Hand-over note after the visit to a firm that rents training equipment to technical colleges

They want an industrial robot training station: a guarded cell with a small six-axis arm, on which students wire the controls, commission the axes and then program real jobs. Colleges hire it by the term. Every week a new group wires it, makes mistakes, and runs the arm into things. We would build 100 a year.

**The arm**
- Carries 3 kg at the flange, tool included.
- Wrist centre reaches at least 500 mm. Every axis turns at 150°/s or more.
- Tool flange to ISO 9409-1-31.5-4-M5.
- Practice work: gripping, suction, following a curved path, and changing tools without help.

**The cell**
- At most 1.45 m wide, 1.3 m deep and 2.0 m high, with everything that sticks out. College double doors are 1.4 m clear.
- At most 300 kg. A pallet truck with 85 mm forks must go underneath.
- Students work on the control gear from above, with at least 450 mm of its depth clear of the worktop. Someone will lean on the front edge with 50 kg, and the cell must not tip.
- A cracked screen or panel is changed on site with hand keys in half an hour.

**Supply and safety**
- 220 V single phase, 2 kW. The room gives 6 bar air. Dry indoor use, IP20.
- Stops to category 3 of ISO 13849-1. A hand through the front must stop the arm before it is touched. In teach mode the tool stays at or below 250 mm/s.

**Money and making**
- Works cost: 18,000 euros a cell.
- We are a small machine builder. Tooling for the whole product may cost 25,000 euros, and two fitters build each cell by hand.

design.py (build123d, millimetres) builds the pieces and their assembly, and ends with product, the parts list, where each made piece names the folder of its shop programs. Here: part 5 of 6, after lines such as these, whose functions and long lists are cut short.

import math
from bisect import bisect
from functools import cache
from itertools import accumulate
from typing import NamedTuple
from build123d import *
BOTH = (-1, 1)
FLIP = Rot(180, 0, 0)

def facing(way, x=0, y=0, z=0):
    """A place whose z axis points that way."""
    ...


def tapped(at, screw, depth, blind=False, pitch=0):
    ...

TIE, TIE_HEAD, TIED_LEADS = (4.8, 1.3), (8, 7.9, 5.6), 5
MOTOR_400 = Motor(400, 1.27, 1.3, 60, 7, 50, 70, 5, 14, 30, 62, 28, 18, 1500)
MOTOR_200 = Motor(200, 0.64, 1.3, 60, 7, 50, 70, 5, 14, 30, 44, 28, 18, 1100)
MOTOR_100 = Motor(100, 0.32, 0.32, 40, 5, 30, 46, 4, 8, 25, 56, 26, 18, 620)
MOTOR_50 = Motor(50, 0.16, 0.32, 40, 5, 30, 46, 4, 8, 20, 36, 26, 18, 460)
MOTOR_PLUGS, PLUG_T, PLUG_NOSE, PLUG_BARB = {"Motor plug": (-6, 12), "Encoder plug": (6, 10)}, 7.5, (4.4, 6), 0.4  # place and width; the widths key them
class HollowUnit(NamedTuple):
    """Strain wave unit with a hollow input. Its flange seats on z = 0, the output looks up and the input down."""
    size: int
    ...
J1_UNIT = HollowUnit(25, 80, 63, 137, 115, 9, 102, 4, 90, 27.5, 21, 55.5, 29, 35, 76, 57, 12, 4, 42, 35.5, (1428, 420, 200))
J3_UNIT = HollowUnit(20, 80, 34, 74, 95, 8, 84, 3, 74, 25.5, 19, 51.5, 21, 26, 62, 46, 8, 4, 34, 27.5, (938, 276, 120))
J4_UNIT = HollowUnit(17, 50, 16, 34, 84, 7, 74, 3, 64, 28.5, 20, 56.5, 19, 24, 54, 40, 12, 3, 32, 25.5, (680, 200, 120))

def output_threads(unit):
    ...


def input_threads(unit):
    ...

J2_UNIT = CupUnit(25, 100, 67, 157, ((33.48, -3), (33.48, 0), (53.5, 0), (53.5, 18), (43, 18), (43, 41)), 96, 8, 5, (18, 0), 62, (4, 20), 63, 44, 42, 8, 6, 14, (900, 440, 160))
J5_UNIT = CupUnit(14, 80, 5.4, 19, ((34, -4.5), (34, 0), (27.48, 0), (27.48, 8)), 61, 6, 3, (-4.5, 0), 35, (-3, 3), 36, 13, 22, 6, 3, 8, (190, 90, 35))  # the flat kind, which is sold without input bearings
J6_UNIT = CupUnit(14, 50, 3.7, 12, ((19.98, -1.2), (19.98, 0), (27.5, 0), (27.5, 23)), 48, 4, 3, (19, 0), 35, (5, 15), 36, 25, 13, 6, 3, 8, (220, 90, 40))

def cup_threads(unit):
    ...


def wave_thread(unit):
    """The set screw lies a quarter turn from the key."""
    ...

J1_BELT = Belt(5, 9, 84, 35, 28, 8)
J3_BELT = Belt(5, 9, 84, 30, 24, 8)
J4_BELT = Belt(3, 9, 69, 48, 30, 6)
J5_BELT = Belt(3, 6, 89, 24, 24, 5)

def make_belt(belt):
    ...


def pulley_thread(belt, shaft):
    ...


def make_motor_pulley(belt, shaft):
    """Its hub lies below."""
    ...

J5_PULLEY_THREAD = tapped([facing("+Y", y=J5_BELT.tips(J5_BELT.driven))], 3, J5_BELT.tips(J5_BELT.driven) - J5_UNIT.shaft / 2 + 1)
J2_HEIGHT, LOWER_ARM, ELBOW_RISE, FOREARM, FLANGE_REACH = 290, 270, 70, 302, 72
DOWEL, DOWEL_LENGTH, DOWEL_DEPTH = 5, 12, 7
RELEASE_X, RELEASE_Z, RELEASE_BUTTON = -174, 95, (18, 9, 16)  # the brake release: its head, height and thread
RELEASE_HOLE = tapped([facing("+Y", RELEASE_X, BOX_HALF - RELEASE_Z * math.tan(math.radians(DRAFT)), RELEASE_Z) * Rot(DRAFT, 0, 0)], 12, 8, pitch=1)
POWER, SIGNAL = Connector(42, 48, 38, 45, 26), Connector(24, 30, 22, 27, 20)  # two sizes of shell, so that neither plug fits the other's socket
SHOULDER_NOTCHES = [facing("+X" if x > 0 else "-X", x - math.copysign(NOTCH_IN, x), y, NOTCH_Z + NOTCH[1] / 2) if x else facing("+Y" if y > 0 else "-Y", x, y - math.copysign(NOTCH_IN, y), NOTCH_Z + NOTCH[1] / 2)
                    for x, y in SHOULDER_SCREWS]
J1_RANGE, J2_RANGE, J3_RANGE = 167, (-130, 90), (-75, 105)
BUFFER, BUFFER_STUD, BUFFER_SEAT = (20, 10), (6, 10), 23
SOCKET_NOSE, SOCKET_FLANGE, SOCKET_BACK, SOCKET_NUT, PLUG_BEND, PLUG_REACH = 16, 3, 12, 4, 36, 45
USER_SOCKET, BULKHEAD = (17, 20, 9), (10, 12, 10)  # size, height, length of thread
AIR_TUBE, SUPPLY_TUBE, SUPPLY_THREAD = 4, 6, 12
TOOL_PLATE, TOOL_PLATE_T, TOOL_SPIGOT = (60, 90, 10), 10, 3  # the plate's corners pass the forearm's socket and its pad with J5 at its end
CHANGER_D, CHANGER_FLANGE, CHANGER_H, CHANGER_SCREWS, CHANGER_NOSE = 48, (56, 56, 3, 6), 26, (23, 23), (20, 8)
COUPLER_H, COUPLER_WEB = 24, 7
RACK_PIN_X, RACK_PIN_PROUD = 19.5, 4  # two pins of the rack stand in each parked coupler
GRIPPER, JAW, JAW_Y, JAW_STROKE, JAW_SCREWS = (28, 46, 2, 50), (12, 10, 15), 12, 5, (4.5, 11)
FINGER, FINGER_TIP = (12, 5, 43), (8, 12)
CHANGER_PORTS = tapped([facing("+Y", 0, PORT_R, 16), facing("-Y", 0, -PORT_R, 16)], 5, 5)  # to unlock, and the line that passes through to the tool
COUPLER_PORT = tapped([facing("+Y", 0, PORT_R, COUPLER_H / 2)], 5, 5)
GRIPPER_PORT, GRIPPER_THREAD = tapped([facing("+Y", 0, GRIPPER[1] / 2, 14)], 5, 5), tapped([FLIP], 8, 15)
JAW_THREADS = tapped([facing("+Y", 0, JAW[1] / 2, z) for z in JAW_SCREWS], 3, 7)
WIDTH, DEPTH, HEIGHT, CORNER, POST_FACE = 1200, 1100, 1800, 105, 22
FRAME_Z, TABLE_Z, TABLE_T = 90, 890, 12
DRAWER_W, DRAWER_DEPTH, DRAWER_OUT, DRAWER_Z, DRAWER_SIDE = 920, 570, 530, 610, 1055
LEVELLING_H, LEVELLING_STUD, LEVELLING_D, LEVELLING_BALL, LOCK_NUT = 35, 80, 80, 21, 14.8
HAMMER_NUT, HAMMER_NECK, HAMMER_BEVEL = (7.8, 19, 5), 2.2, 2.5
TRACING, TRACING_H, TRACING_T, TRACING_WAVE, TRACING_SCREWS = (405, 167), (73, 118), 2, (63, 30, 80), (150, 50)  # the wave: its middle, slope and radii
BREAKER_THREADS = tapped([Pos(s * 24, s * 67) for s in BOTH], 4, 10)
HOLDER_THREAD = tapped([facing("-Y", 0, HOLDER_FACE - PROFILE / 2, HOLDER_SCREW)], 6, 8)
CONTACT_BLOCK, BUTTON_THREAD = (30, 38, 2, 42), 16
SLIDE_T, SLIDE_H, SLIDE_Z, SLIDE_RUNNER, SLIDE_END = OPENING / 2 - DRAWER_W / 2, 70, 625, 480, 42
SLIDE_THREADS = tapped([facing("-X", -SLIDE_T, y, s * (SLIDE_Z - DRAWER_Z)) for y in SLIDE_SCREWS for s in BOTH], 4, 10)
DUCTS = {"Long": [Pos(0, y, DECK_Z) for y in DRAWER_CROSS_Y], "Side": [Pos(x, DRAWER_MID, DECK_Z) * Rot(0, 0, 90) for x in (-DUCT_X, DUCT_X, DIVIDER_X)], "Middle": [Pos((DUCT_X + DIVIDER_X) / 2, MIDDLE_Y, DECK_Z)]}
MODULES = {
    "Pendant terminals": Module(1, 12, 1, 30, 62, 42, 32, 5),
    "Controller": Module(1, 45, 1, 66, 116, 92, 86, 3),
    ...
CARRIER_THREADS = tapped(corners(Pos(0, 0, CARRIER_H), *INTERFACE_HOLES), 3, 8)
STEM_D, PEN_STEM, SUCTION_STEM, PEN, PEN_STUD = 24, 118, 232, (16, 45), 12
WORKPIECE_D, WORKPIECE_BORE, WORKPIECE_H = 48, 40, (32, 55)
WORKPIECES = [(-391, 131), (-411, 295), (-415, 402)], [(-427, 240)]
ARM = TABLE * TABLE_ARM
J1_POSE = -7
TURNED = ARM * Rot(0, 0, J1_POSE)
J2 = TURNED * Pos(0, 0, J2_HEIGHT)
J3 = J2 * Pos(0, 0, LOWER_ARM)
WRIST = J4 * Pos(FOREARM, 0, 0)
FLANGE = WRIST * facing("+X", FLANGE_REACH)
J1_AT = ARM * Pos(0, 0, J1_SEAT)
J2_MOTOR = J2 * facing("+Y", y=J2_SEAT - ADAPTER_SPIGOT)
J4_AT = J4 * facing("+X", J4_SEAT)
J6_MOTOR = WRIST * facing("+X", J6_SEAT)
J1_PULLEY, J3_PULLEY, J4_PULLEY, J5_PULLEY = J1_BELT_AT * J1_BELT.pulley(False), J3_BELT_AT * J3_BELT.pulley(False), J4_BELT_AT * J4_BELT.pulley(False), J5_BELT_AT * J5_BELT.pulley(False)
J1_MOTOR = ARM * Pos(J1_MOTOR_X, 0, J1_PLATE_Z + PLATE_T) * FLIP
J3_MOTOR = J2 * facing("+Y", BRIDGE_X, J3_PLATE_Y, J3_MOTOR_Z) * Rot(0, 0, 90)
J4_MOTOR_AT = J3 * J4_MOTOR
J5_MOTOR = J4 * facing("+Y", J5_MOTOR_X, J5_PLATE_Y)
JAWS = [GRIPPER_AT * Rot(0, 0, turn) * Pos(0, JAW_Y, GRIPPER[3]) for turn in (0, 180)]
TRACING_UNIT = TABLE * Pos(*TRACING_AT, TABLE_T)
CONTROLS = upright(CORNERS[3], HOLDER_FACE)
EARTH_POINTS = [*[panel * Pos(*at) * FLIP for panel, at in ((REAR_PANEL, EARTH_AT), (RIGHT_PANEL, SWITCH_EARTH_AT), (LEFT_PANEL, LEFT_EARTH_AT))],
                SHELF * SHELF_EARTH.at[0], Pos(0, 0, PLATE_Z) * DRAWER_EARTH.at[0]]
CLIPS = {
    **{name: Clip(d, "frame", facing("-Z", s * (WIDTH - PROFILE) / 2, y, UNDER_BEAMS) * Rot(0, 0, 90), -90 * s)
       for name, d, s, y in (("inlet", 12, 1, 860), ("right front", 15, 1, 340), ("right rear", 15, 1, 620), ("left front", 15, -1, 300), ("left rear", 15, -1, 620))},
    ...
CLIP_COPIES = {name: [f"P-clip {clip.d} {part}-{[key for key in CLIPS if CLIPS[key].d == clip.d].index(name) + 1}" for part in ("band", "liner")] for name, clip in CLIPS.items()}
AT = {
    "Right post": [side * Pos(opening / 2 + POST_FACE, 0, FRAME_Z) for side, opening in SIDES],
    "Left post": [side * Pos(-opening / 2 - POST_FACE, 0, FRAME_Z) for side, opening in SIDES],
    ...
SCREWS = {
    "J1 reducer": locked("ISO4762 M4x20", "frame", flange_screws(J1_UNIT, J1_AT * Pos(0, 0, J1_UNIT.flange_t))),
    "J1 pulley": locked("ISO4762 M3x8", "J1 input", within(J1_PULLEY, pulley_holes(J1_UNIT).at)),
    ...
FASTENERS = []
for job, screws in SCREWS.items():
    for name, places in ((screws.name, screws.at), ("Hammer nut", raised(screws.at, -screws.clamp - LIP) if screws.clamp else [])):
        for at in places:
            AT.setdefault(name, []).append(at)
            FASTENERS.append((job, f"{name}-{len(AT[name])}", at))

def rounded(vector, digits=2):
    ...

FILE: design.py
# ================================================================ the list of pieces

CAST, ALLOY, EXTRUDED, SHEET_ALLOY, SHEET_STEEL = "aluminium A356", "aluminium 6061-T6", "aluminium 6063-T6", "aluminium 5052-H32", "steel DC01"
ACETAL = "acetal (POM)"
ARM_WHITE, WHITE, LIGHT_GREY, ANODISED = "#e8e2dc paint", "white paint", "#c6c6bd paint", "anodised aluminium"
MOTOR_SHARES = {"stator": (0.52, "black paint"), "brake": (0.24, "black paint"), "encoder": (0.06, "black plastic"), "rotor": (0.18, "steel")}


def made(folder, material, finish, **more):
    return {"folder": folder, "material": material, "finish": finish, **more}


def bought(name, material, finish, grams, *threads):
    return {"bought": name, "material": material, "finish": finish, "grams": grams, **({"threads": sum(threads, [])} if threads else {})}


def female(holes):
    return [{"male": False, "d": holes.d, "pitch": holes.pitch, "from": rounded(at.position, 3), "to": rounded((at * Pos(0, 0, -holes.depth)).position, 3)} for at in holes.at]


def male(d, pitch, start, end):
    return [{"male": True, "d": d, "pitch": pitch, "from": [0, 0, start], "to": [0, 0, end]}]


def motor_part(motor, part):
    name = f"AC servo motor {motor.watts} W, 220 V, {motor.torque} N m, {motor.square} flange, with brake {motor.brake_torque} N m and 17-bit absolute encoder"
    share, finish = MOTOR_SHARES[part]
    return bought(name, "steel C45", finish, round(share * motor.grams))


def reducer_part(unit, k, *threads):
    way = f", hollow shaft {unit.bore}" if isinstance(unit, HollowUnit) else f", open at the input, bore {unit.shaft}"
    return bought(f"strain wave reducer size {unit.size}, {unit.ratio} to 1, {unit.rated} N m, with sealed crossed roller output and pilot{way}", "alloy steel 42CrMo4", "blackened steel" if unit is J6_UNIT else "steel", unit.grams[k], *threads)


def pulley_part(belt, shaft):
    name = f"timing pulley HTD {belt.pitch}M, {belt.driver} teeth, for a {belt.width} mm belt, bore {shaft} with keyway"
    return bought(name, ALLOY, "aluminium", round(make_motor_pulley(belt, shaft).volume * 0.0027), female(pulley_thread(belt, shaft)))


def belt_part(belt):
    return {**bought(f"timing belt HTD {belt.teeth * belt.pitch}-{belt.pitch}M-{belt.width}", "rubber CR", "black rubber", round(make_belt(belt).volume * 0.0013)), "flexible": True}


def socket_part(connector, rating, grams):
    return bought(f"circular panel socket, {rating}, keyed, M{connector.thread} mount", "brass C360", "nickel", grams, male(connector.thread, 1.5, 0, -SOCKET_BACK), male(connector.nose, 1, 4, SOCKET_NOSE))


def plug_part(connector, rating, grams):
    return bought(f"angled circular cable plug, {rating}, keyed", "zinc", "black paint", grams, female(tapped([Pos(0, 0, 4) * FLIP], connector.nose, SOCKET_NOSE - 4, pitch=1)))


def nut_part(connector, grams):
    return bought(f"panel nut M{connector.thread} x 1.5", "brass C360", "nickel", grams, female(tapped([FLIP], connector.thread, SOCKET_NUT, pitch=1.5)))


def tie_part(length):
    return {**bought(f"cable tie {TIE[0]} x {length}, heat-stabilised nylon, 220 N", "PA6", "black plastic", round(0.007 * length, 1)), "flexible": True}

def pieces():
    return {
        "Right post": made("right_post", EXTRUDED, ANODISED),
        "Left post": made("left_post", EXTRUDED, ANODISED),
        "Front plinth": made("front_plinth", EXTRUDED, ANODISED),
        "Long beam": made("long_beam", EXTRUDED, ANODISED),
        "Side beam": made("side_beam", EXTRUDED, ANODISED),
        "Bearer": made("bearer", EXTRUDED, ANODISED),
        "Long rail": made("long_rail", EXTRUDED, ANODISED),
        "Side rail": made("side_rail", EXTRUDED, ANODISED),
        "Corner beam": made("corner_beam", EXTRUDED, ANODISED),
        "Corner rail": made("corner_rail", EXTRUDED, ANODISED),
        "Foot plate": made("foot_plate", "mild steel S235", LIGHT_GREY),
        "Cap plate": made("cap_plate", SHEET_ALLOY, ANODISED),
        "Levelling foot stud": bought("swivel levelling foot, stud M16 x 80, plastic base 80, 800 kg", "zinc steel", "zinc steel", 189, male(16, 2, LEVELLING_H, LEVELLING_H + LEVELLING_STUD)),
        "Levelling foot base": bought("swivel levelling foot, stud M16 x 80, plastic base 80, 800 kg", "PA6", "black plastic", 30),
        "Foot lock nut": {"bought": "ISO4032 M16"},
        "Table": made("table", ALLOY, "aluminium"),
        "Shelf": made("shelf", SHEET_STEEL, "#a9a7a2 paint"),
        "Table grommet": bought("snap-in cable bush for a 60 mm hole", "PA6", "black plastic", 9),
        "Left panel": made("left_panel", SHEET_STEEL, LIGHT_GREY),
        "Right panel": made("right_panel", SHEET_STEEL, LIGHT_GREY),
        "Rear panel": made("rear_panel", SHEET_STEEL, LIGHT_GREY),
        "Infill": made("infill", "acrylic", "#d6d3d2 plastic"),
        "Control infill": made("control_infill", "acrylic", "#d6d3d2 plastic"),
        "Sign": made("sign", SHEET_ALLOY, "#dedada paint"),
        "Side guard": made("side_guard", "PC", "clear"),
        "Rear guard": made("rear_guard", "PC", "clear"),
        "Guard holder": bought("panel mounting block for slot 8, M6", "aluminium A380", "aluminium", 40, female(HOLDER_THREAD)),
        "Light curtain bar": bought("safety light curtain type 4, 600 mm, 24 V 0.2 A, emitter and receiver", "aluminium 6063-T6", "#f5b800 paint", 900),
        "Light curtain window": bought("safety light curtain type 4, 600 mm, 24 V 0.2 A, emitter and receiver", "acrylic", "#201412 plastic", 20),
        "Light curtain foot": bought("safety light curtain type 4, 600 mm, 24 V 0.2 A, emitter and receiver", "PA6-GF30", "black plastic", 40),
        "Light curtain cap": bought("safety light curtain type 4, 600 mm, 24 V 0.2 A, emitter and receiver", "PA6-GF30", "black plastic", 30),
        "Emergency stop button": bought("emergency stop head 22 mm, 40 mm mushroom, twist release", "PA6", "red plastic", 30, male(22, 1.5, 0, -BUTTON_THREAD)),
        "Reset button": bought("push button head 22 mm, 30 mm mushroom, momentary", "PA6", "black plastic", 22, male(22, 1.5, 0, -BUTTON_THREAD)),
        "Contact block": bought("two-pole contact block with fixing collar M22, 24 V 3 A", "PA6", "grey plastic", 32, female(tapped([FLIP], 22, BUTTON_THREAD, pitch=1.5))),
        "Main switch knob": bought("lockable rotary handle, plate 64 x 64, M22 centre fixing", "PA6", "black plastic", 60, male(22, 1.5, 0, 4 - BUTTON_THREAD)),
        "Main switch": bought("two-pole load break switch 250 V 25 A, M22 centre fixing, shrouded terminals", "PA6", "black plastic", 70, female(tapped([FLIP], 22, BUTTON_THREAD, pitch=1.5))),
        "Mains inlet": bought("locking mains inlet 250 V 20 A, L N PE, M24 panel mount, shrouded terminals", "PA6", "blue plastic", 25, male(SIGNAL.thread, 1.5, 0, -SOCKET_BACK)),
        "Breaker box": bought("insulating enclosure for two modules, with rail, two membrane glands and M4 inserts", "PC-ABS V0", "#dcdad8 plastic", 130, female(BREAKER_THREADS)),
        "Toothed washer": bought("toothed lock washer DIN 6798 A, M6", "zinc steel", "zinc steel", 0.4),
        "Earth nut": {"bought": "ISO4032 M6"},
        "Earth washer": {"bought": "ISO7089 M6"},
        "Washer": {"bought": "ISO7089 M6"},
        "Air supply bulkhead": bought("push-in bulkhead union M12 x 1, 6 mm tube, 10 bar", "brass C360", "nickel", 16, male(SUPPLY_THREAD, 1, 0, -BULKHEAD[2])),
        "Air supply nut": {"bought": "ISO4035 M12x1"},
        "Lead grommet": bought("split snap-in cable bush for a 16 mm hole", "PA6", "black plastic", 2),
        "Pendant pocket": made("pendant_pocket", SHEET_STEEL, "black paint"),
        "Pocket nut": {"bought": "ISO4032 M6"},
        "Teach pendant": bought("teach pendant 24 V 10 W, 7 inch screen, enabling switch, two-channel key mode switch and emergency stop", "PC-ABS", "#26282a plastic", 1050),
        "Pendant stop button": bought("teach pendant 24 V 10 W, 7 inch screen, enabling switch, two-channel key mode switch and emergency stop", "PA6", "red plastic", 12),
        "Slide rail": bought("heavy ball-bearing drawer slide 70 x 1090, travel 530, 120 kg, with detents in and out", "steel DC01", "blackened steel", 2300),
        "Slide runner": bought("heavy ball-bearing drawer slide 70 x 1090, travel 530, 120 kg, with detents in and out", "steel DC01", "blackened steel", 850, female(SLIDE_THREADS)),
        "Drawer side rail": made("drawer_side_rail", EXTRUDED, ANODISED),
        "Drawer cross rail": made("drawer_cross_rail", EXTRUDED, ANODISED),
        "Drawer plate": made("drawer_plate", SHEET_STEEL, WHITE),
        "Drawer clinch nut": {"bought": "CLINCH M4"},
        "Handle": bought("bridge handle, holes 110, for M6", "PA6-GF30", "black plastic", 55),
        "Slot cap": bought("round cover cap 20 mm for slot 8", "PA6", "#b4bcb2 plastic", 0.8),
        "Long duct": bought("slotted wiring duct 40 x 40, cut to 920", "PVC", "white plastic", 184),
        "Long duct lid": bought("snap-on lid for 40 mm wiring duct, cut to 919", "PVC", "white plastic", 92),
        "Side duct": bought("slotted wiring duct 40 x 40, cut to 490", "PVC", "white plastic", 98),
        "Side duct lid": bought("snap-on lid for 40 mm wiring duct, cut to 489", "PVC", "white plastic", 49),
        "Middle duct": bought("slotted wiring duct 40 x 40, cut to 438", "PVC", "white plastic", 88),
        "Middle duct lid": bought("snap-on lid for 40 mm wiring duct, cut to 437", "PVC", "white plastic", 44),
        "Top hat rail": bought("top hat rail EN 60715 35 x 7.5, cut to 424", "steel DC01", "zinc steel", 150),
        "Controller": bought("six-axis robot controller 24 V 20 W, EtherCAT master, rail mount", "PC-ABS V0", "#c9c9c7 plastic", 480),
        "I/O module": bought("EtherCAT module, 8 inputs and 8 outputs 24 V 0.5 A, rail mount", "PC-ABS V0", "#b9b7b5 plastic", 110),
        "PLC": bought("PLC unit 24 V 6 W, Ethernet and EtherCAT master, rail mount", "PC-ABS V0", "#dcdad8 plastic", 240),
        "Safety relay": bought("two-channel safety relay 24 V 2 W, three contacts 6 A, feedback loop, rail mount", "PC-ABS V0", "#3f8f35 plastic", 180),
        "Power supply": bought("enclosed power supply 220 V to 24 V 10 A 240 W, rail mount", "PC-ABS V0", "#c4c6c8 paint", 780),
        "Earth terminal": bought("earth terminal 4 mm2, rail mount", "PC-ABS V0", "#b5c832 plastic", 18),
        "Breaker": bought("two-pole leakage circuit breaker 230 V 16 A 30 mA, rail mount", "PC-ABS V0", "#dcdad8 plastic", 190),
        "Live terminal": bought("distribution terminal for four wires of 4 mm2, 500 V 32 A, red, rail mount", "PC-ABS V0", "#b8404c plastic", 18),
        "Neutral terminal": bought("distribution terminal for four wires of 4 mm2, 500 V 32 A, blue, rail mount", "PC-ABS V0", "#3a6fc0 plastic", 18),
        "Contactor": bought("two-pole modular contactor 230 V 25 A with mirror contact, coil 24 V with suppressor, rail mount", "PC-ABS V0", "#c9c9c7 plastic", 150),
        "Fuse block": bought("fuse distribution block, one feed and seven ways with 5 x 20 fuses T 2.5 A, 24 V, rail mount", "PC-ABS V0", "#a9a2a2 plastic", 110),
        "Terminal strip": bought("9 feed-through terminals 2.5 mm2, 24 A, rail mount", "PC-ABS V0", "#a9a2a2 plastic", 75),
        "Pendant terminals": bought("5 three-level terminals 1.5 mm2, 24 V, rail mount", "PC-ABS V0", "#e6dcb0 plastic", 60),
        "Brake selector": bought("rotary selector switch 24 V 2 A, off and six ways with a diode each, rail mount", "PC-ABS V0", "#a9a2a2 plastic", 90),
        "Power supply face": bought("enclosed power supply 220 V to 24 V 10 A 240 W, rail mount", "PC-ABS V0", "#2a7fb0 plastic", 8),
        "Board carrier": bought("rail carrier for a 72 mm board, M3 inserts", "PA6", "#e07a28 plastic", 45, female(CARRIER_THREADS)),
        "Interface board": made("interface_board", "FR4", "green plastic"),
        "Servo drive": bought("six-axis servo drive 220 V 1.5 kW, 9 A peak an axis, 24 V brake outputs, safe torque off, EtherCAT", "steel DC01", "white paint", 6200),
        "Drive plug": bought("six-axis servo drive 220 V 1.5 kW, 9 A peak an axis, 24 V brake outputs, safe torque off, EtherCAT", "PA6", "#35b57a plastic", 14),
        "Safety plug": bought("six-axis servo drive 220 V 1.5 kW, 9 A peak an axis, 24 V brake outputs, safe torque off, EtherCAT", "PA6", "#35b57a plastic", 6),
        "Data plug": bought("six-axis servo drive 220 V 1.5 kW, 9 A peak an axis, 24 V brake outputs, safe torque off, EtherCAT", "PA6", "black plastic", 12),
        "Motor connector": bought("heavy-duty connector, 42 poles, 250 V 10 A, with hood", "aluminium A380", "grey paint", 380),
        "P-clip 8 band": bought("P-clip 8 mm, band 15 wide, rubber-lined steel, M6", "zinc steel", "zinc steel", 8.6),
        "P-clip 8 liner": {**bought("P-clip 8 mm, band 15 wide, rubber-lined steel, M6", "rubber", "black rubber", 1.3), "flexible": True},
        "P-clip 12 band": bought("P-clip 12 mm, band 15 wide, rubber-lined steel, M6", "zinc steel", "zinc steel", 10.1),
        "P-clip 12 liner": {**bought("P-clip 12 mm, band 15 wide, rubber-lined steel, M6", "rubber", "black rubber", 1.8), "flexible": True},
        "P-clip 15 band": bought("P-clip 15 mm, band 15 wide, rubber-lined steel, M6", "zinc steel", "zinc steel", 11.2),
        "P-clip 15 liner": {**bought("P-clip 15 mm, band 15 wide, rubber-lined steel, M6", "rubber", "black rubber", 2.1), "flexible": True},
        "P-clip 18 band": bought("P-clip 18 mm, band 15 wide, rubber-lined steel, M6", "zinc steel", "zinc steel", 12.3),
        "P-clip 18 liner": {**bought("P-clip 18 mm, band 15 wide, rubber-lined steel, M6", "rubber", "black rubber", 2.5), "flexible": True},
        "P-clip 20 band": bought("P-clip 20 mm, band 15 wide, rubber-lined steel, M6", "zinc steel", "zinc steel", 13.2),
        "P-clip 20 liner": {**bought("P-clip 20 mm, band 15 wide, rubber-lined steel, M6", "rubber", "black rubber", 2.7), "flexible": True},
        "Rack post": made("rack_post", EXTRUDED, ANODISED),
        "Rack plate": made("rack_plate", ALLOY, "#55524f paint"),
        "Pen stem": made("pen_stem", ALLOY, ANODISED),
        "Pen": bought("sprung tracing stylus 16 x 45, stud M8", "acetal (POM)", "#1565b5 plastic", 12, male(8, 1.25, 0, PEN_STUD)),
        "Suction stem": made("suction_stem", ALLOY, ANODISED),
        "Suction plate": made("suction_plate", ALLOY, ANODISED),
        "Suction cup": bought("nitrile suction cup 20 mm, 11 N, on an M5 stud with a flow valve that shuts when the cup is uncovered", "rubber NBR", "black rubber", 4, male(5, 0.8, 0, 3.5)),
        "Cup elbow": bought("miniature push-in elbow for 4 mm tube, M5 stud, 10 bar", "PBT-GF30", "#2a7fb0 plastic", 5, male(5, 0.8, 0, -4)),
        "Cup tee": bought("miniature push-in run tee for 4 mm tube, M5 stud, 10 bar", "PBT-GF30", "#2a7fb0 plastic", 7, male(5, 0.8, 0, -4)),
        "Regulator": bought("filter regulator 0.5 to 8 bar with bracket, push-in ports", "aluminium A380", "#d9d2c8 paint", 190),
        "Regulator knob": bought("push-on locking knob for a regulator", "acetal (POM)", "black plastic", 25),
        "Valve block": bought("manifold with three 3/2 solenoid valves and a vacuum ejector, 24 V 3 W with suppressors, push-in ports", "aluminium A380", "#55524f paint", 210),
        "Tracing trough": made("tracing_trough", SHEET_STEEL, WHITE),
        "Tracing top": made("tracing_top", SHEET_STEEL, WHITE),
        "Trough clinch nut": {"bought": "CLINCH M4"},
        "Short workpiece": made("short_workpiece", ALLOY, "aluminium"),
        "Tall workpiece": made("tall_workpiece", ALLOY, "aluminium"),
        "Base": made("base", CAST, ARM_WHITE),
        "Base cover": made("base_cover", "PA12", ARM_WHITE),
        "Connector plate": made("connector_plate", SHEET_ALLOY, ANODISED),
        "Battery board": made("battery_board", "FR4", "green plastic"),
        "Foot washer": {"bought": "ISO7089 M10"},
        "Standoff": {"bought": "STANDOFF M3x8"},
        "Power socket": socket_part(POWER, "37 poles, 250 V 13 A", 130),
        "Power plug": plug_part(POWER, "37 poles, 250 V 13 A", 240),
        "Power socket nut": nut_part(POWER, 17),
        "Signal socket": socket_part(SIGNAL, "26 poles, 60 V 3 A", 45),
        "Signal plug": plug_part(SIGNAL, "26 poles, 60 V 3 A", 110),
        "Socket nut": nut_part(SIGNAL, 11),
        "Brake release button": bought("momentary push button M12 x 1, 24 V 2 A", "brass C360", "nickel", 14, male(12, 1, 0, -RELEASE_BUTTON[2])),
        "Air bulkhead": bought("push-in bulkhead union M10 x 1, 4 mm tube, 10 bar", "brass C360", "nickel", 12, male(BULKHEAD[0], 1, 0, -BULKHEAD[2])),
        "Bulkhead nut": bought("panel nut M10 x 1, 13 across flats", "brass C360", "nickel", 1.7, female(tapped([FLIP], BULKHEAD[0], 3, pitch=1))),
        "User socket": bought("circular panel socket M12, 8 pins, 30 V 2 A, with cap", "PA6", "black plastic", 14, male(12, 1, 0, -USER_SOCKET[2])),
        "J1 stop pin": {"bought": "ISO2338 10x32"},
        "J1 buffer": bought("polyurethane sleeve 17 x 13, 90 Shore A, stretched on a 10 mm pin", "TPU", "black rubber", 2.4),
        "Buffer": bought("polyurethane stop buffer 20 x 10, 90 Shore A, on a steel plate with stud M6 x 10", "TPU", "black rubber", 10, male(BUFFER_STUD[0], 1, 0, -BUFFER_STUD[1])),
        "Locating pin": {"bought": "ISO2338 4x14"},
        "Tool dowel": {"bought": "ISO2338 3x8"},
        "Dowel": {"bought": "ISO2338 5x12"},
        "Swing plate": made("swing_plate", ALLOY, ARM_WHITE),
        "J1 cable tube": made("j1_cable_tube", ACETAL, "white plastic"),
        "Shoulder": made("shoulder", CAST, ARM_WHITE),
        "J2 adapter": made("j2_adapter", ALLOY, "aluminium"),
        "O-ring": {"bought": "ORING 67x1.5"},
        "Lower arm": made("lower_arm", CAST, ARM_WHITE),
        "Arm support": made("arm_support", CAST, ARM_WHITE),
        "Arm cover": made("arm_cover", "ABS", ARM_WHITE),
        "Elbow": made("elbow", CAST, ARM_WHITE),
        "Elbow cover": made("elbow_cover", "PA12", ARM_WHITE),
        "Forearm": made("forearm", CAST, ARM_WHITE),
        "Forearm cover": made("forearm_cover", "PA12", ARM_WHITE),
        "Hose cover": made("hose_cover", "PA12", ARM_WHITE),
        "J4 cable tube": made("j4_cable_tube", ACETAL, "white plastic"),
        "Stub axle": made("stub_axle", ALLOY, "aluminium"),
        "Wrist": made("wrist", ALLOY, "black paint"),
        "Wrist cap": made("wrist_cap", "PA12", "black paint"),
        "J6 adapter": made("j6_adapter", ALLOY, "black paint"),
        "Tool flange": made("tool_flange", "stainless steel 303", "stainless steel"),
        "J1 motor plate": made("j1_motor_plate", ALLOY, "aluminium"),
        "J3 motor plate": made("j3_motor_plate", ALLOY, "aluminium"),
        "J4 motor bracket": made("j4_motor_bracket", ALLOY, "aluminium"),
        "J4 motor nut": {"bought": "ISO4032 M4"},
        "J5 motor plate": made("j5_motor_plate", ALLOY, "aluminium"),
        "J5 input cap": made("j5_input_cap", ALLOY, "aluminium"),
        "J5 input shaft": made("j5_input_shaft", "stainless steel 303", "stainless steel"),
        "Motor plug": bought("latching servo motor plug, 6 poles, 250 V 5 A, for motor and brake", "PBT-GF30", "black plastic", 4),
        "Encoder plug": bought("latching encoder plug, 6 poles, screened", "PBT-GF30", "black plastic", 3),
        "Motor 400 W stator": motor_part(MOTOR_400, "stator"),
        "Motor 400 W brake": motor_part(MOTOR_400, "brake"),
        "Motor 400 W encoder": motor_part(MOTOR_400, "encoder"),
        "Motor 400 W rotor": motor_part(MOTOR_400, "rotor"),
        "Motor 200 W stator": motor_part(MOTOR_200, "stator"),
        "Motor 200 W brake": motor_part(MOTOR_200, "brake"),
        "Motor 200 W encoder": motor_part(MOTOR_200, "encoder"),
        "Motor 200 W rotor": motor_part(MOTOR_200, "rotor"),
        "Motor 100 W stator": motor_part(MOTOR_100, "stator"),
        "Motor 100 W brake": motor_part(MOTOR_100, "brake"),
        "Motor 100 W encoder": motor_part(MOTOR_100, "encoder"),
        "Motor 100 W rotor": motor_part(MOTOR_100, "rotor"),
        "Motor 50 W stator": motor_part(MOTOR_50, "stator"),
        "Motor 50 W brake": motor_part(MOTOR_50, "brake"),
        "Motor 50 W encoder": motor_part(MOTOR_50, "encoder"),
        "Motor 50 W rotor": motor_part(MOTOR_50, "rotor"),
        "J1 reducer housing": reducer_part(J1_UNIT, 0),
        "J1 reducer output": reducer_part(J1_UNIT, 1, female(output_threads(J1_UNIT))),
        "J1 wave generator": reducer_part(J1_UNIT, 2, female(input_threads(J1_UNIT))),
        "J1 pulley": made("j1_pulley", ALLOY, ANODISED),
        "J3 reducer housing": reducer_part(J3_UNIT, 0),
        "J3 reducer output": reducer_part(J3_UNIT, 1, female(output_threads(J3_UNIT))),
        "J3 wave generator": reducer_part(J3_UNIT, 2, female(input_threads(J3_UNIT))),
        "J3 pulley": made("j3_pulley", ALLOY, ANODISED),
        "J4 reducer housing": reducer_part(J4_UNIT, 0),
        "J4 reducer output": reducer_part(J4_UNIT, 1, female(output_threads(J4_UNIT))),
        "J4 wave generator": reducer_part(J4_UNIT, 2, female(input_threads(J4_UNIT))),
        "J4 pulley": made("j4_pulley", ALLOY, ANODISED),
        "J2 reducer housing": reducer_part(J2_UNIT, 0),
        "J2 reducer output": reducer_part(J2_UNIT, 1, female(cup_threads(J2_UNIT))),
        "J2 wave generator": reducer_part(J2_UNIT, 2, female(wave_thread(J2_UNIT))),
        "J5 reducer housing": reducer_part(J5_UNIT, 0),
        "J5 reducer output": reducer_part(J5_UNIT, 1, female(cup_threads(J5_UNIT))),
        "J5 wave generator": reducer_part(J5_UNIT, 2),
        "J6 reducer housing": reducer_part(J6_UNIT, 0),
        "J6 reducer output": reducer_part(J6_UNIT, 1, female(cup_threads(J6_UNIT))),
        "J6 wave generator": reducer_part(J6_UNIT, 2, female(wave_thread(J6_UNIT))),
        "J1 motor pulley": pulley_part(J1_BELT, 14),
        "J1 belt": belt_part(J1_BELT),
        "J3 motor pulley": pulley_part(J3_BELT, 14),
        "J3 belt": belt_part(J3_BELT),
        "J4 motor pulley": pulley_part(J4_BELT, 8),
        "J4 belt": belt_part(J4_BELT),
        "J5 motor pulley": pulley_part(J5_BELT, 8),
        "J5 pulley": bought("timing pulley HTD 3M, 24 teeth, for a 6 mm belt, no hub, no flanges, bore 8, set screw M3", ALLOY, "aluminium", 9, female(J5_PULLEY_THREAD)),
        "J5 belt": belt_part(J5_BELT),
        "J2 bearing inner ring": bought("sealed thin section ball bearing 101.6 x 114.3 x 6.35, radial, 7.5 kN", "bearing steel 100Cr6", "steel", 37),
        "J2 bearing outer ring": bought("sealed thin section ball bearing 101.6 x 114.3 x 6.35, radial, 7.5 kN", "bearing steel 100Cr6", "steel", 37),
        "J3 bearing inner ring": bought("sealed ball bearing 6813 C3, 65 x 85 x 10", "bearing steel 100Cr6", "steel", 65),
        "J3 bearing outer ring": bought("sealed ball bearing 6813 C3, 65 x 85 x 10", "bearing steel 100Cr6", "steel", 65),
        "J5 bearing inner ring": bought("sealed ball bearing 6809 C3, 45 x 58 x 7", "bearing steel 100Cr6", "steel", 20),
        "J5 bearing outer ring": bought("sealed ball bearing 6809 C3, 45 x 58 x 7", "bearing steel 100Cr6", "steel", 20),
        "J5 input bearing inner ring": bought("sealed ball bearing 688, 8 x 16 x 5", "bearing steel 100Cr6", "steel", 2),
        "J5 input bearing outer ring": bought("sealed ball bearing 688, 8 x 16 x 5", "bearing steel 100Cr6", "steel", 2),
        "J5 nose bearing inner ring": bought("sealed ball bearing 685, 5 x 11 x 5", "bearing steel 100Cr6", "steel", 1),
        "J5 nose bearing outer ring": bought("sealed ball bearing 685, 5 x 11 x 5", "bearing steel 100Cr6", "steel", 1),
        "Long cable tie": tie_part(300),
        "Short cable tie": tie_part(200),
        "Tool plate": made("tool_plate", ALLOY, ANODISED),
        "Tool changer": bought("tool changer 48 mm, 5 kg, robot side, ball lock closed by a spring and opened by air, two locating pins, one air line through", "aluminium 7075-T6", "aluminium", 170, female(CHANGER_PORTS)),
        "Tool coupler": bought("tool changer 48 mm, tool side, with holes for locating, rack and tool pins", "aluminium 7075-T6", "#6d6866 paint", 100, female(COUPLER_PORT)),
        "Gripper body": bought("parallel gripper with single-acting pneumatic cylinder, bore 20, stroke 10, 6 bar, 42 N a jaw", "aluminium 6063-T6", "aluminium", 200, female(GRIPPER_PORT), female(GRIPPER_THREAD)),
        "Gripper jaw": bought("parallel gripper with single-acting pneumatic cylinder, bore 20, stroke 10, 6 bar, 42 N a jaw", "stainless steel 420", "steel", 20, female(JAW_THREADS)),
        "Finger": made("finger", ALLOY, ANODISED),
        "Air elbow": bought("miniature push-in elbow for 4 mm tube, M5 stud, 10 bar", "PBT-GF30", "#dcdad8 plastic", 5, male(5, 0.8, 0, -4)),
        **{screws.name: {"bought": screws.size} for screws in SCREWS.values()},
        "Hammer nut": bought("hammer nut for profile 40, slot 8, M6, steel", "mild steel", "zinc steel", 4.6, female(tapped([Pos(0, 0, HAMMER_NECK)], 6, HAMMER_NECK + HAMMER_NUT[2]))),
    }


def clips_of(body):
    return [copy for name, clip in CLIPS.items() if clip.body == body for copy in CLIP_COPIES[name]]


def plugs(k):
    return [f"{plug}-{k}" for plug in MOTOR_PLUGS]


MOVING = {
    "drawer": ["Toothed washer-5", "Earth nut-5", "Slide runner", "Drawer side rail", "Drawer cross rail", "Drawer plate", "Drawer clinch nut", "Handle", "Slot cap", "Long duct", "Long duct lid",
        "Side duct", "Side duct lid", "Middle duct", "Middle duct lid", "Top hat rail", *MODULES, "Power supply face", "Board carrier", "Interface board", "Servo drive", "Drive plug", "Data plug",
        "Safety plug", "Motor connector", *clips_of("drawer")],
    "lower arm": [*clips_of("lower arm"), "Dowel-4", "Dowel-5", "Lower arm", "Buffer", "Arm support", "Arm cover", "J3 motor plate", "Motor 200 W stator", "Motor 200 W brake", "Motor 200 W encoder",
        *plugs(3), "J3 reducer housing", "J2 reducer output", "J3 belt", "J2 bearing outer ring", "J3 bearing outer ring"],
    "forearm": ["Air bulkhead-3", "Air bulkhead-4", "User socket", "Forearm", "Forearm cover", "Hose cover", "J4 cable tube", "J5 motor plate", "Motor 50 W stator-1", "Motor 50 W brake-1",
        "Motor 50 W encoder-1", *plugs(5), "J4 reducer output", "J5 reducer housing", "J5 input cap", "J5 input bearing outer ring", "J5 belt", "J5 bearing outer ring", "Short cable tie-2"],
    "shoulder": ["Dowel-3", "Swing plate", "J1 cable tube", "Shoulder", "J2 adapter", "O-ring", "Motor 400 W stator-2", "Motor 400 W brake-2", "Motor 400 W encoder-2", *plugs(2),
        "J1 reducer output", "J2 reducer housing", "J2 bearing inner ring", "Long cable tie"],
    "flange": ["Dowel-6", "Locating pin-1", "Tool flange", "J6 reducer output", "Tool plate", "Tool changer", "Tool coupler-1", "Tool dowel-1", "Tool dowel-2", "Gripper body",
        "Air elbow-1", "Air elbow-2", "Air elbow-3", "Air elbow-4"],
    "elbow": ["Elbow", "Elbow cover", "J4 motor bracket", "J4 motor nut", "Motor 100 W stator", "Motor 100 W brake", "Motor 100 W encoder", *plugs(4), "J3 reducer output", "J4 reducer housing",
        "J4 belt", "J3 bearing inner ring", "Short cable tie-1"],
    "wrist": ["Wrist", "Wrist cap", "Stub axle", "J6 adapter", "Motor 50 W stator-2", "Motor 50 W brake-2", "Motor 50 W encoder-2", *plugs(6), "J5 reducer output", "J6 reducer housing",
        "J5 bearing inner ring", "J5 nose bearing outer ring"],
    "J1 rotor": ["Motor 400 W rotor-1", "J1 motor pulley"],
    "J2 rotor": ["Motor 400 W rotor-2", "J2 wave generator"],
    "J3 rotor": ["Motor 200 W rotor", "J3 motor pulley"],
    "J4 rotor": ["Motor 100 W rotor", "J4 motor pulley"],
    "J5 rotor": ["Motor 50 W rotor-1", "J5 motor pulley"],
    "J6 rotor": ["Motor 50 W rotor-2", "J6 wave generator"],
    "J1 input": ["J1 wave generator", "J1 pulley"],
    "J3 input": ["J3 wave generator", "J3 pulley"],
    "J4 input": ["J4 wave generator", "J4 pulley"],
    "J5 input": ["J5 wave generator", "J5 pulley", "J5 input shaft", "J5 input bearing inner ring", "J5 nose bearing inner ring"],
    "jaw 1": ["Gripper jaw-1", "Finger-1"],
    "jaw 2": ["Gripper jaw-2", "Finger-2"],
}


def copies(*names):
    """A name without a number stands for all of its copies."""
    return [copy for name in names for copy in ([name] if name[0] == "@" or name.rpartition("-")[2].isdigit() else [f"{name}-{k + 1}" for k in range(len(AT.get(name, [name])))])]


def motor(watts, k=1):
    return [f"Motor {watts} W {part}-{k}" for part in MOTOR_SHARES]


def reducer(joint):
    return [f"{joint} reducer housing", f"{joint} reducer output", f"{joint} wave generator"]


def bearing(joint):
    return [f"{joint} bearing inner ring", f"{joint} bearing outer ring"]


# ================================================================ the order of assembly

ABOVE, BELOW, AHEAD, ASTERN, TO_RIGHT, TO_LEFT = [0, 0, 1], [0, 0, -1], [0, -1, 0], [0, 1, 0], [1, 0, 0], [-1, 0, 0]


def out_of(at, sign=1):
    return rounded(at.z_axis.direction * sign, 6)


FORWARD, BACKWARD, ARM_RIGHT, ARM_LEFT = (out_of(TURNED * facing(way)) for way in ("+X", "-X", "+Y", "-Y"))


def first(*names):
    return {"put": copies(*names)}


def put(way, travel, *names):
    return {"put": copies(*names), "from": way, "travel": travel}


def wound(name):
    return {"put": copies(name), "in_place": "wound"}  # an endless belt: it is slipped over its pulleys, and the motor is drawn back in its slots


def group(name, *steps):
    return {"group": name, "steps": list(steps)}


def screwed(*jobs):
    """A step for each way that the screws of a job point."""
    steps = {}
    for job, copy, at in FASTENERS:
        if job in jobs and "nut" not in copy:
            steps.setdefault((job, *out_of(at)), put(out_of(at), int(SCREWS[job].size.split("x")[1]) + 5))["put"].append(copy)
    return list(steps.values())


def one_by_one(job, travel=30):
    return [put(out_of(at), travel, copy) for name, copy, at in FASTENERS if name == job and "nut" not in copy]


def dropped(*jobs):
    """Hammer nuts drop into their slots and take a quarter turn."""
    return [{**put(out_of(at), 12, copy), "turn": {"at": rounded(at.position, 3), "axis": out_of(at), "angle": 90}} for job, copy, at in FASTENERS if job in jobs and "nut" in copy]


def with_screws(*names):
    """Rails get the screws in their ends on the bench."""
    return [group(name, first(name), *screwed(name)) for name in names]


def slid_down(*names):
    return [step for name in names for step in (*with_screws(name), put(ABOVE, HEIGHT, f"@{name}"))]


def fitted(name, sign=1, travel=30):
    """Each copy comes along its own z axis."""
    return [put(out_of(at, sign), travel, f"{name}-{k}") for k, at in enumerate(AT[name], 1)]


def earth_stud(k):
    way = out_of(EARTH_POINTS[k - 1])
    return [*screwed(f"earth stud {k}"), put(way, 20, f"Toothed washer-{k}"), put(way, 20, f"Earth nut-{k}")]


def clips_on(body):
    return [*dropped(f"{body} clips"), *[put(out_of(clip.screw), 30, *CLIP_COPIES[name]) for name, clip in CLIPS.items() if clip.body == body], *one_by_one(f"{body} clips")]


def tied(copy):
    return {"put": [copy], "in_place": "tied"}


def into_notches():
    """The shoulder's screws come in from the side, and drop into their holes."""
    screws = [copy for job, copy, _ in FASTENERS if job == "shoulder"]
    return [{"put": [copy], "path": [[0, 0, 18], [40 * v for v in out_of(J2 * notch)]]} for copy, notch in zip(screws, SHOULDER_NOTCHES)]


def stem_dowels(k):
    return copies("Tool dowel")[4 * k - 2 : 4 * k + 2]


def arm_order():
    """The harness is drawn through each joint as that joint is built. The screws that hold a belt's tension stay loose until the belt is on."""
    return [
        group("J1 reducer", first(*reducer("J1")), put(BELOW, 20, "J1 pulley"), *screwed("J1 pulley")),
        group("J1 motor", first("J1 motor plate"), put(ABOVE, 40, *motor(400)), *screwed("J1 motor"), put(BELOW, 30, "J1 motor pulley"), *screwed("J1 pinion"), put(ABOVE, 25, *plugs(1))),
        group("connector plate", first("Connector plate"), put(ASTERN, 15, "Standoff"), put(ASTERN, 20, "Power socket", "Signal socket"), put(AHEAD, 15, "Power socket nut", "Socket nut-1"), put(ASTERN, 15, "Air bulkhead-1", "Air bulkhead-2"),
              put(AHEAD, 15, "Bulkhead nut"), put(AHEAD, 20, "Battery board"), *screwed("battery board")),
        group("swing plate", first("Swing plate"), *screwed("J1 stop"), put(ABOVE, 15, "Dowel-3"), put(ABOVE, 150, "J1 cable tube")),
        group("J2 drive", first("J2 adapter"), put(ARM_LEFT, 40, *motor(400, 2)), *screwed("J2 motor"), put(ARM_RIGHT, 20, "O-ring"), put(ARM_RIGHT, 25, "J2 wave generator"), *screwed("J2 wave generator"),
              put(ARM_RIGHT, 30, *reducer("J2")[:2])),
        group("lower arm", first("Lower arm"), *fitted("Buffer", travel=14)),
        group("J3 reducer", first(*reducer("J3")), put(ARM_RIGHT, 20, "J3 pulley"), *screwed("J3 pulley")),
        group("J3 motor", first("J3 motor plate"), put(ARM_LEFT, 40, *motor(200)), *screwed("J3 motor"), put(ARM_RIGHT, 30, "J3 motor pulley"), *screwed("J3 pinion"), put(ARM_LEFT, 25, *plugs(3))),
        group("J4 reducer", first(*reducer("J4")), put(BACKWARD, 20, "J4 pulley"), *screwed("J4 pulley")),
        group("J4 motor", first("J4 motor bracket"), put(BACKWARD, 70, *motor(100)), put(FORWARD, 10, "J4 motor nut"), *screwed("J4 motor"), put(FORWARD, 30, "J4 motor pulley"), *screwed("J4 pinion")),
        group("J5 input", first("J5 input shaft"), put(ARM_LEFT, 20, "J5 wave generator"), put(ARM_LEFT, 10, *bearing("J5 nose")), put(ARM_RIGHT, 20, *bearing("J5 input"))),
        group("J5 reducer", first(*reducer("J5")[:2]), put(ARM_RIGHT, 20, "@J5 input"), put(ARM_RIGHT, 25, "J5 input cap"), put(ARM_RIGHT, 15, "J5 pulley"), *screwed("J5 pulley")),
        group("J5 motor", first("J5 motor plate"), put(ARM_LEFT, 30, *motor(50)), *screwed("J5 motor"), put(ARM_RIGHT, 20, "J5 motor pulley"), *screwed("J5 pinion")),
        group("stub axle", first("Stub axle"), put(ARM_RIGHT, 15, *bearing("J5"))),
        group("J6 drive", first("J6 adapter"), put(BACKWARD, 30, *motor(50, 2)), *screwed("J6 motor"), put(FORWARD, 25, "J6 wave generator"), *screwed("J6 wave generator"), put(FORWARD, 25, *reducer("J6")[:2])),
        group("arm", first("Base"), put(out_of(ARM * RELEASE_HOLE.at[0]), 20, "Brake release button"), put(ABOVE, 40, "J1 stop pin"), put(ABOVE, 30, "J1 buffer"), put(ABOVE, 150, "@J1 reducer"), *screwed("J1 reducer"), put(ABOVE, 150, "@J1 motor"), *screwed("J1 motor plate"), wound("J1 belt"),
              put(ASTERN, 30, "@connector plate"), *screwed("connector plate"), put(ABOVE, 40, "Base cover"), *screwed("base cover"), put(ABOVE, 140, "@swing plate"), *screwed("swing plate"), *clips_on("base"),
              put(ABOVE, 20, "Shoulder"), *into_notches(), put(ARM_RIGHT, 180, "@J2 drive"), *screwed("J2 reducer"), put(ARM_LEFT, 25, *plugs(2)), put(ARM_LEFT, 40, *bearing("J2")),
              put(ARM_RIGHT, 150, "@lower arm"), *screwed("lower arm"), put(ARM_LEFT, 160, "@J3 reducer"), *screwed("J3 reducer"), put(ARM_LEFT, 120, "Elbow"), *screwed("elbow"),
              put(ARM_RIGHT, 130, "@J3 motor"), *screwed("J3 motor plate"), wound("J3 belt"), put(ARM_LEFT, 20, *bearing("J3")), put(ARM_LEFT, 20, "Dowel-4", "Dowel-5"), put(ARM_LEFT, 50, "Arm support"), *screwed("arm support"),
              tied("Long cable tie-1"), *clips_on("lower arm"),
              put(ABOVE, 60, "@J4 motor"), *screwed("J4 motor bracket"), put(BACKWARD, 70, *plugs(4)), put(FORWARD, 60, "@J4 reducer"), *screwed("J4 reducer"), wound("J4 belt"), put(FORWARD, 40, "Forearm"), *screwed("forearm"), put(FORWARD, 270, "J4 cable tube"),
              put(ARM_RIGHT, 110, "@J5 motor"), *screwed("J5 motor plate"), put(ARM_LEFT, 25, *plugs(5)), put(FORWARD, 110, "Wrist"), put(ARM_RIGHT, 40, "@J5 reducer"), *screwed("J5 reducer", "wrist"), wound("J5 belt"),
              put(ARM_LEFT, 40, "@stub axle"), *screwed("stub axle"), put(FORWARD, 110, "@J6 drive"), *screwed("J6 reducer"),
              *[{"put": [plug], "path": [[8 * v for v in BACKWARD], [0, 0, 70 * s]]} for plug, s in zip(plugs(6), BOTH)], put(ABOVE, 50, "Wrist cap-1"), put(BELOW, 50, "Wrist cap-2"), *screwed("wrist cap"),
              put(FORWARD, 10, "Tool flange"), *screwed("tool flange"), put(FORWARD, 20, "Locating pin-1"),
              tied("Short cable tie-1"), tied("Short cable tie-2"), put(ABOVE, 20, "Air bulkhead-3", "Air bulkhead-4", "User socket"), put(ABOVE, 70, "Elbow cover"), *screwed("elbow cover"), put(ARM_RIGHT, 40, "Arm cover-1", "Forearm cover-1"),
              put(ARM_LEFT, 40, "Arm cover-2", "Hose cover"), *screwed("arm covers", "forearm covers")),
        group("gripper", first("Gripper body", "Gripper jaw"), put(ABOVE, 20, "Finger-1"), put(BELOW, 20, "Finger-2"), *screwed("finger 1", "finger 2"), put(ABOVE, 10, "Air elbow-3"),
              put(BACKWARD, 10, "Tool dowel-1", "Tool dowel-2"), put(BACKWARD, 10, "Tool coupler-1"), *screwed("gripper"), put(ABOVE, 10, "Air elbow-4")),
    ]


def frame_order():
    return [
        first("Foot plate"), put(ABOVE, 20, "Right post", "Left post"), *screwed("foot plates"),
        *slid_down("Front plinth-1", "Long beam-1", "Side beam-1", "Side beam-2"),
        *[step for k, nut in enumerate(dropped("corner beams"), 1) for step in (group(f"corner {k}", first(f"Corner beam-{k}"), nut), put(ABOVE, HEIGHT, f"@corner {k}"))], *screwed("corner beams"),
        *dropped("shelf"), group("shelf", first("Shelf"), *earth_stud(4)), put(ABOVE, HEIGHT, "@shelf"), *screwed("shelf"),
        *dropped("frame earth"), put(ABOVE, 20, "Earth washer"), *screwed("frame earth"), *slid_down("Long rail-1", "Long beam-2", "Long beam-3"),
        *with_screws("Side beam-3", "Side beam-4", "Bearer-1", "Bearer-2"),
        group("table frame", first("@Side beam-3"), put(ASTERN, 620, "@Bearer-1"), put(ASTERN, 340, "@Bearer-2"), put(ASTERN, 620, "@Side beam-4")), put(ABOVE, HEIGHT, "@table frame"), *clips_on("frame"),
        *dropped("slides", "table"), put(TO_LEFT, 20, "Slide rail-1", "Slide runner-1"), put(TO_RIGHT, 20, "Slide rail-2", "Slide runner-2"), *one_by_one("slides", 60),
        group("controls", first("Control infill"), put(out_of(CONTROLS), 25, "Emergency stop button", "Reset button", "Lead grommet"), *fitted("Contact block"), put(out_of(CONTROLS), 30, "Pendant pocket"), *screwed("pendant pocket"),
              *fitted("Washer")[-2:], *fitted("Pocket nut")),
        put(ABOVE, HEIGHT, "Table"), *screwed("table"), put(ABOVE, 25, "Table grommet"),
        *slid_down("Long rail-2", "Long rail-3", "Long rail-4", "Side rail-1", "Side rail-2"), *dropped("sign"), put(AHEAD, 50, "Sign"), *screwed("sign"),
        put(ABOVE, 50, "Corner rail"), *dropped("corner rails"), put(ABOVE, 10, "Cap plate"), *screwed("cap plates", "corner rails"),
        *[step for k in range(1, 5) for step in (group(f"foot {k}", first(f"Levelling foot stud-{k}", f"Levelling foot base-{k}"), put(ABOVE, 50, f"Foot lock nut-{k}")), put(BELOW, 50, f"@foot {k}"))],
    ]


def drawer_order():
    return [
        *with_screws("Drawer cross rail-1", "Drawer cross rail-2"), group("drawer plate", first("Drawer plate"), put(BELOW, 10, "Drawer clinch nut"), *earth_stud(5)),
        group("drawer", first("Drawer side rail-1"), put(AHEAD, 60, "@Drawer cross rail-1"), put(ASTERN, 560, "@Drawer cross rail-2"), put(AHEAD, 1100, "Drawer side rail-2"),
              *dropped("outer ducts", "handles", "motor connector"), put(ABOVE, 10, "@drawer plate"), put(ABOVE, 10, "Long duct"), put(ABOVE, 50, "Side duct"), put(ABOVE, 50, "Middle duct"), *screwed("outer ducts", "inner ducts"),
              put(ABOVE, 50, "Top hat rail"), put(ABOVE, 50, "Servo drive", "Drive plug", "Data plug", "Safety plug"), *screwed("top hat rails", "drive"),
              put(ABOVE, 50, *[name for name in MODULES if name != "Power supply"], "Board carrier"), put(ABOVE, 110, "Power supply", "Power supply face"), put(ABOVE, 40, "Interface board"), *screwed("interface board"),
              put(AHEAD, 10, "Handle", "Slot cap"), put(ASTERN, 10, "Motor connector"), *screwed("handles", "motor connector"), *clips_on("drawer")),
        put(AHEAD, 600, "@drawer"), *screwed("runners"), {"put": copies("Long duct lid"), "path": [[0, 0, 110], [0, -600, 0]]}, put(ABOVE, 10, "Side duct lid"), put(ABOVE, 10, "Middle duct lid"),
    ]


def fitting_out():
    return [
        put(ABOVE, 15, "Dowel-1", "Dowel-2"), {"put": ["@arm"], "path": [[0, 0, 15], [0, 1100, 0]]},
        *[{"put": [f"Foot washer-{k}"], "path": [[0, 0, 5], [math.copysign(120, at.position.X), 0, 0]]} for k, at in enumerate(AT["Foot washer"], 1)], *one_by_one("foot", 40), put(ASTERN, 25, "Power plug", "Signal plug"),
        put(FORWARD, 15, "Dowel-6"), put(FORWARD, 15, "Tool plate"), *screwed("tool plate"), put(FORWARD, 10, "Tool changer"), *screwed("changer"), *fitted("Air elbow")[:2], put(FORWARD, 20, "@gripper"),
        group("tracing unit", first("Tracing trough"), put(ABOVE, 10, "Trough clinch nut"), put(ABOVE, 10, "Tracing top")), put(ABOVE, 10, "@tracing unit"), *one_by_one("tracing unit", 110),
        group("rack", first("Rack post"), put(ABOVE, 10, "Rack plate"), *screwed("rack plate"), put(ABOVE, 15, *copies("Locating pin")[1:]), *dropped("regulator", "valves"), put(TO_LEFT, 80, "Regulator"), put(TO_RIGHT, 80, "Valve block"), *screwed("regulator", "valves"),
              put(BELOW, 15, "Regulator knob")),
        put(ABOVE, 10, "@rack"), *one_by_one("rack", 110),
        group("tool 0", first("Pen stem"), put(ABOVE, 10, "Tool coupler-2"), *screwed("tool 0"), put(BELOW, 30, "Pen")),
        *[group(f"tool {k}", first(f"Suction stem-{k}"), put(ABOVE, 10, *stem_dowels(k)[:2]), put(BELOW, 10, *stem_dowels(k)[2:]), put(ABOVE, 10, f"Tool coupler-{k + 2}"), put(BELOW, 10, f"Suction plate-{k}"), *screwed(f"tool {k}", f"suction plate {k}"),
                put(BELOW, 10, f"Suction cup-{2 * k - 1}", f"Suction cup-{2 * k}"), put(ABOVE, 10, f"Cup tee-{k}", f"Cup elbow-{k}"), fitted("Air elbow")[k + 3]) for k in (1, 2, 3)],
        *[{"put": [f"@tool {k}"], "path": [[0, 0, RACK_PIN_PROUD + 2], [0, 70 if k % 2 else -70, 0]]} for k in range(4)], put(ABOVE, 10, "Short workpiece", "Tall workpiece"),
        *dropped("light curtains", "guard holders", "panels"),
        *[put(way, 20, *[f"Light curtain {part}-{k}" for part in ("bar", "window", "foot", "cap")]) for k, way in ((1, TO_RIGHT), (2, TO_LEFT))], *one_by_one("light curtains", 60),
        group("right panel", first("Right panel"), put(TO_RIGHT, 20, "Main switch knob"), put(TO_LEFT, 20, "Main switch"), *earth_stud(2)), group("left panel", first("Left panel"), *earth_stud(3)),
        group("breaker box", first("Breaker box"), put(ASTERN, 60, "Breaker")),
        group("rear panel", first("Rear panel"), put(ASTERN, 20, "Mains inlet", "Air supply bulkhead"), *earth_stud(1), put(AHEAD, 20, "Socket nut-2", "Air supply nut"),
              put(AHEAD, 20, "@breaker box"), *screwed("breaker box")),
        put(TO_RIGHT, 60, "@right panel"), put(ASTERN, 30, "@rear panel"), put(TO_LEFT, 30, "@left panel"), *screwed("panels"),
        *fitted("Guard holder"), *one_by_one("guard holders", 60), *fitted("Side guard"), put(ASTERN, 30, "Rear guard"), *fitted("Infill"), put(out_of(CONTROLS), 60, "@controls"),
        *fitted("Washer")[:-2], *screwed("guards", "infills"), put(ABOVE, 120, "Teach pendant", "Pendant stop button"),
    ]

# ================================================================ motion

# The ranges are the arm's own. In the cell, the controller's zone limits also keep the tool off guards, frame and table.
# axis: its link, the next, a point on it, its direction, range, speed, reducer and motor
AXES = {
    "J1": ("frame", "shoulder", J1_AT, ABOVE, (-J1_RANGE - J1_POSE, J1_RANGE - J1_POSE), 230, J1_UNIT, motor(400)),
    "J2": ("shoulder", "lower arm", J2, ARM_LEFT, J2_RANGE, 230, J2_UNIT, motor(400, 2)),
    "J3": ("lower arm", "elbow", J3, ARM_LEFT, J3_RANGE, 250, J3_UNIT, motor(200)),
    "J4": ("elbow", "forearm", J4_AT, FORWARD, (-180, 180), 320, J4_UNIT, motor(100)),
    "J5": ("forearm", "wrist", WRIST, ARM_LEFT, (-110, 110), 320, J5_UNIT, motor(50)),
    "J6": ("wrist", "flange", FLANGE, FORWARD, (-360, 360), 420, J6_UNIT, motor(50, 2)),
}
ROTORS = {"J1": J1_MOTOR, "J2": J2_MOTOR, "J3": J3_MOTOR, "J4": J4_MOTOR_AT, "J5": J5_MOTOR, "J6": J6_MOTOR}
BELTED = {"J1": (J1_PULLEY, "J1 pulley-1"), "J3": (J3_PULLEY, "J3 pulley-1"), "J4": (J4_PULLEY, "J4 pulley-1"), "J5": (J5_PULLEY, "J5 pulley-1")}
TOOL_LENGTH = FLANGE_REACH + TOOL_PLATE_T + CHANGER_H + COUPLER_H + GRIPPER[3] + FINGER[2]


def hinge(name, link, moves, at, axis, **more):
    return {"name": name, "type": "hinge", "on": link, "moves": moves, "at": rounded(at.position, 4), "axis": axis, **more}


def joints():
    # The slides' detents hold the drawer in and out; they are inside the bought units
    found = [{"name": "drawer", "type": "slide", "on": "frame", "moves": "drawer", "at": [0, SLIDE_END, DRAWER_Z], "axis": ASTERN, "range": [0, DRAWER_OUT]}]
    for name, (link, moves, at, axis, span, *_) in AXES.items():
        found += [hinge(name, link, moves, at, axis, range=list(span)), hinge(f"{name} rotor", link, f"{name} rotor", ROTORS[name], axis)]
        if name in BELTED:
            found.append(hinge(f"{name} input", link, f"{name} input", BELTED[name][0], axis))
    return found + [{"name": f"jaw {k}", "type": "slide", "on": "flange", "moves": f"jaw {k}", "at": rounded(at.position), "axis": way, "range": [0, JAW_STROKE]} for k, at, way in zip((1, 2), JAWS, (BELOW, ABOVE))]


def couples():
    geared = [{"follows": f"{name} {'input' if name in BELTED else 'rotor'}", "drive": name, "ratio": -unit.ratio, "between": [f"{name} wave generator-1", f"{name} reducer output-1"], "unit": True} for name, (*_, unit, _) in AXES.items()]
    return geared + [{"follows": f"{name} rotor", "drive": f"{name} input", "between": [f"{name} motor pulley-1", pulley], "belt": f"{name} belt-1"} for name, (_, pulley) in BELTED.items()]


def pointing_down(x, y, z, **more):
    """The angles that bring the fingertips there, with the tool upright."""
    out, up, upper = math.hypot(x, ARM.position.Y - y), z + TOOL_LENGTH - J2.position.Z, math.hypot(FOREARM, ELBOW_RISE)
    span = math.hypot(out, up)
    lower = math.atan2(up, out) + math.acos((LOWER_ARM**2 + span**2 - upper**2) / (2 * LOWER_ARM * span))
    fore = math.atan2(up - LOWER_ARM * math.sin(lower), out - LOWER_ARM * math.cos(lower)) - math.atan2(ELBOW_RISE, FOREARM)
    j2, tilt = math.degrees(lower) - 90, math.degrees(fore)
    return {"J1": round(math.degrees(math.atan2(x, ARM.position.Y - y)) - J1_POSE, 2), "J2": round(j2, 2), "J3": round(tilt - j2, 2), "J4": 0, "J5": round(-90 - tilt, 2), **more}


def show():
    (x, y), top, shut = WORKPIECES[0][1], TABLE_Z + WORKPIECE_H[0], {"jaw 1": JAW_STROKE, "jaw 2": JAW_STROKE}
    grip = JAW_Y + JAW[1] / 2 + FINGER[1] - math.sqrt((WORKPIECE_BORE / 2) ** 2 - (FINGER[0] / 2) ** 2)
    wave_y = TRACING_UNIT.position.Y
    moves = [({"J2": 5, "J5": -50}, 0.4), (pointing_down(x, y, top + 140, **shut), 0.9), (pointing_down(x, y, top + 25), 0.4), (pointing_down(x, y, top - 8), 0.3), ({jaw: round(grip, 1) + 0.1 for jaw in shut}, 0.3), (shut, 0.2),
             (pointing_down(x, y, top + 25), 0.3), (pointing_down(x, y, top + 140), 0.4), (pointing_down(-160, wave_y, TABLE_Z + TRACING_H[0] + 15, J6=90), 0.7), (pointing_down(0, wave_y, TABLE_Z + TRACING_H[0] + 15), 0.4),
             (pointing_down(150, wave_y, TABLE_Z + TRACING_H[1] + 15), 0.5), ({"J1": 25, "J2": 10, "J3": -20, "J4": 90, "J5": 45, "J6": -90}, 0.9), (dict.fromkeys([*AXES, *shut], 0), 0.8)]
    return [{"move": move, "seconds": seconds} for move, seconds in moves]


JOINS = [
    *[[a, b, "press"] for a, b in (("J1 stop pin-1", "Base-1"), ("J1 cable tube-1", "Swing plate-1"), ("J4 cable tube-1", "Forearm-1"), ("Dowel-1", "Table-1"), ("Dowel-2", "Table-1"),
                                   ("Dowel-3", "Swing plate-1"), ("Dowel-4", "Lower arm-1"), ("Dowel-5", "Lower arm-1"), ("Dowel-6", "Tool flange-1"), ("Locating pin-1", "Tool flange-1"),
                                   ("Tool dowel-1", "Gripper body-1"), ("Tool dowel-2", "Gripper body-1"), ("J2 bearing inner ring-1", "Shoulder-1"), ("J3 bearing inner ring-1", "Elbow-1"),
                                   ("J5 bearing inner ring-1", "Stub axle-1"))],
    *[[copy, "J5 input shaft-1", "press"] for copy in ("J5 wave generator-1", "J5 input bearing inner ring-1", "J5 nose bearing inner ring-1")],
    *[[f"{joint} bearing outer ring-1", "Arm support-1", "glue"] for joint in ("J2", "J3")],  # slip fits with retaining compound, which cures once the support is screwed down
    *[[copy, "Rack plate-1", "press"] for copy in copies("Locating pin")[1:]],
    *[[copy, f"Suction stem-{k}", "press"] for k in (1, 2, 3) for copy in stem_dowels(k)],
    *[[plug, parts[1], "snap"] for k, (*_, parts) in enumerate(AXES.values(), 1) for plug in plugs(k)],
    *[[copy, "Drawer cross rail-1", "snap"] for copy in copies("Slot cap")], ["Breaker-1", "Breaker box-1", "snap"],
    ["J1 buffer-1", "J1 stop pin-1", "press"],  # the sleeve is stretched over its pin
    ["Regulator knob-1", "Regulator-1", "press"],  # it is splined and held by a ring on the regulator's spindle
    *[[copy, sheet, "press"] for name, sheet in (("Standoff", "Connector plate-1"), ("Drawer clinch nut", "Drawer plate-1"), ("Trough clinch nut", "Tracing trough-1")) for copy in copies(name)],
    *[[f"{kind} duct lid-{k}", f"{kind} duct-{k}", "snap"] for kind, places in DUCTS.items() for k in range(1, len(places) + 1)],
    *[[copy, f"Top hat rail-{module.rail + 1}", "snap"] for name, module in MODULES.items() for copy in copies(name)],
    ["Board carrier-1", "Top hat rail-1", "snap"], ["Table grommet-1", "Table-1", "snap"], ["Lead grommet-1", "Control infill-1", "snap"],
    ["Tool coupler-1", "Tool changer-1", "snap"],  # a ball lock, which a spring closes and air opens
    ["Long cable tie-1", "Motor 400 W brake-2", "tie"], ["Short cable tie-1", "Motor 100 W brake-1", "tie"], ["Short cable tie-2", "Motor 50 W brake-1", "tie"],
    ["Tracing top-1", "Tracing trough-1", "weld"],  # TIG, stitched along both edges and ground flush
    *[[copy, "Rack plate-1", "rests"] for copy in copies("Tool coupler")[1:]],
    *[[copy, "Table-1", "rests"] for copy in copies("Short workpiece", "Tall workpiece")],
    ["Teach pendant-1", "Pendant pocket-1", "rests"],
]


def close(at, d, size, position, ra=1.6):
    return {"at": rounded((at * Pos(0, 0, -2)).position, 3), "d": round(d, 3), "size": size, "position": position, "ra": ra}


def drawing(datums, *features):
    return {"general": "ISO 2768-mK", "datums": [list(at) for at in datums], "features": list(features)}


def dowel_holes(holes):
    return [close(at, DOWEL, "H7", 0.03) for at in holes.at]


def pilot(at, d, position=0.03):
    return close(at, d, "H7", position)


def journal(at, d, size="js6", position=0.03):
    return close(at, d, size, position, 0.8)
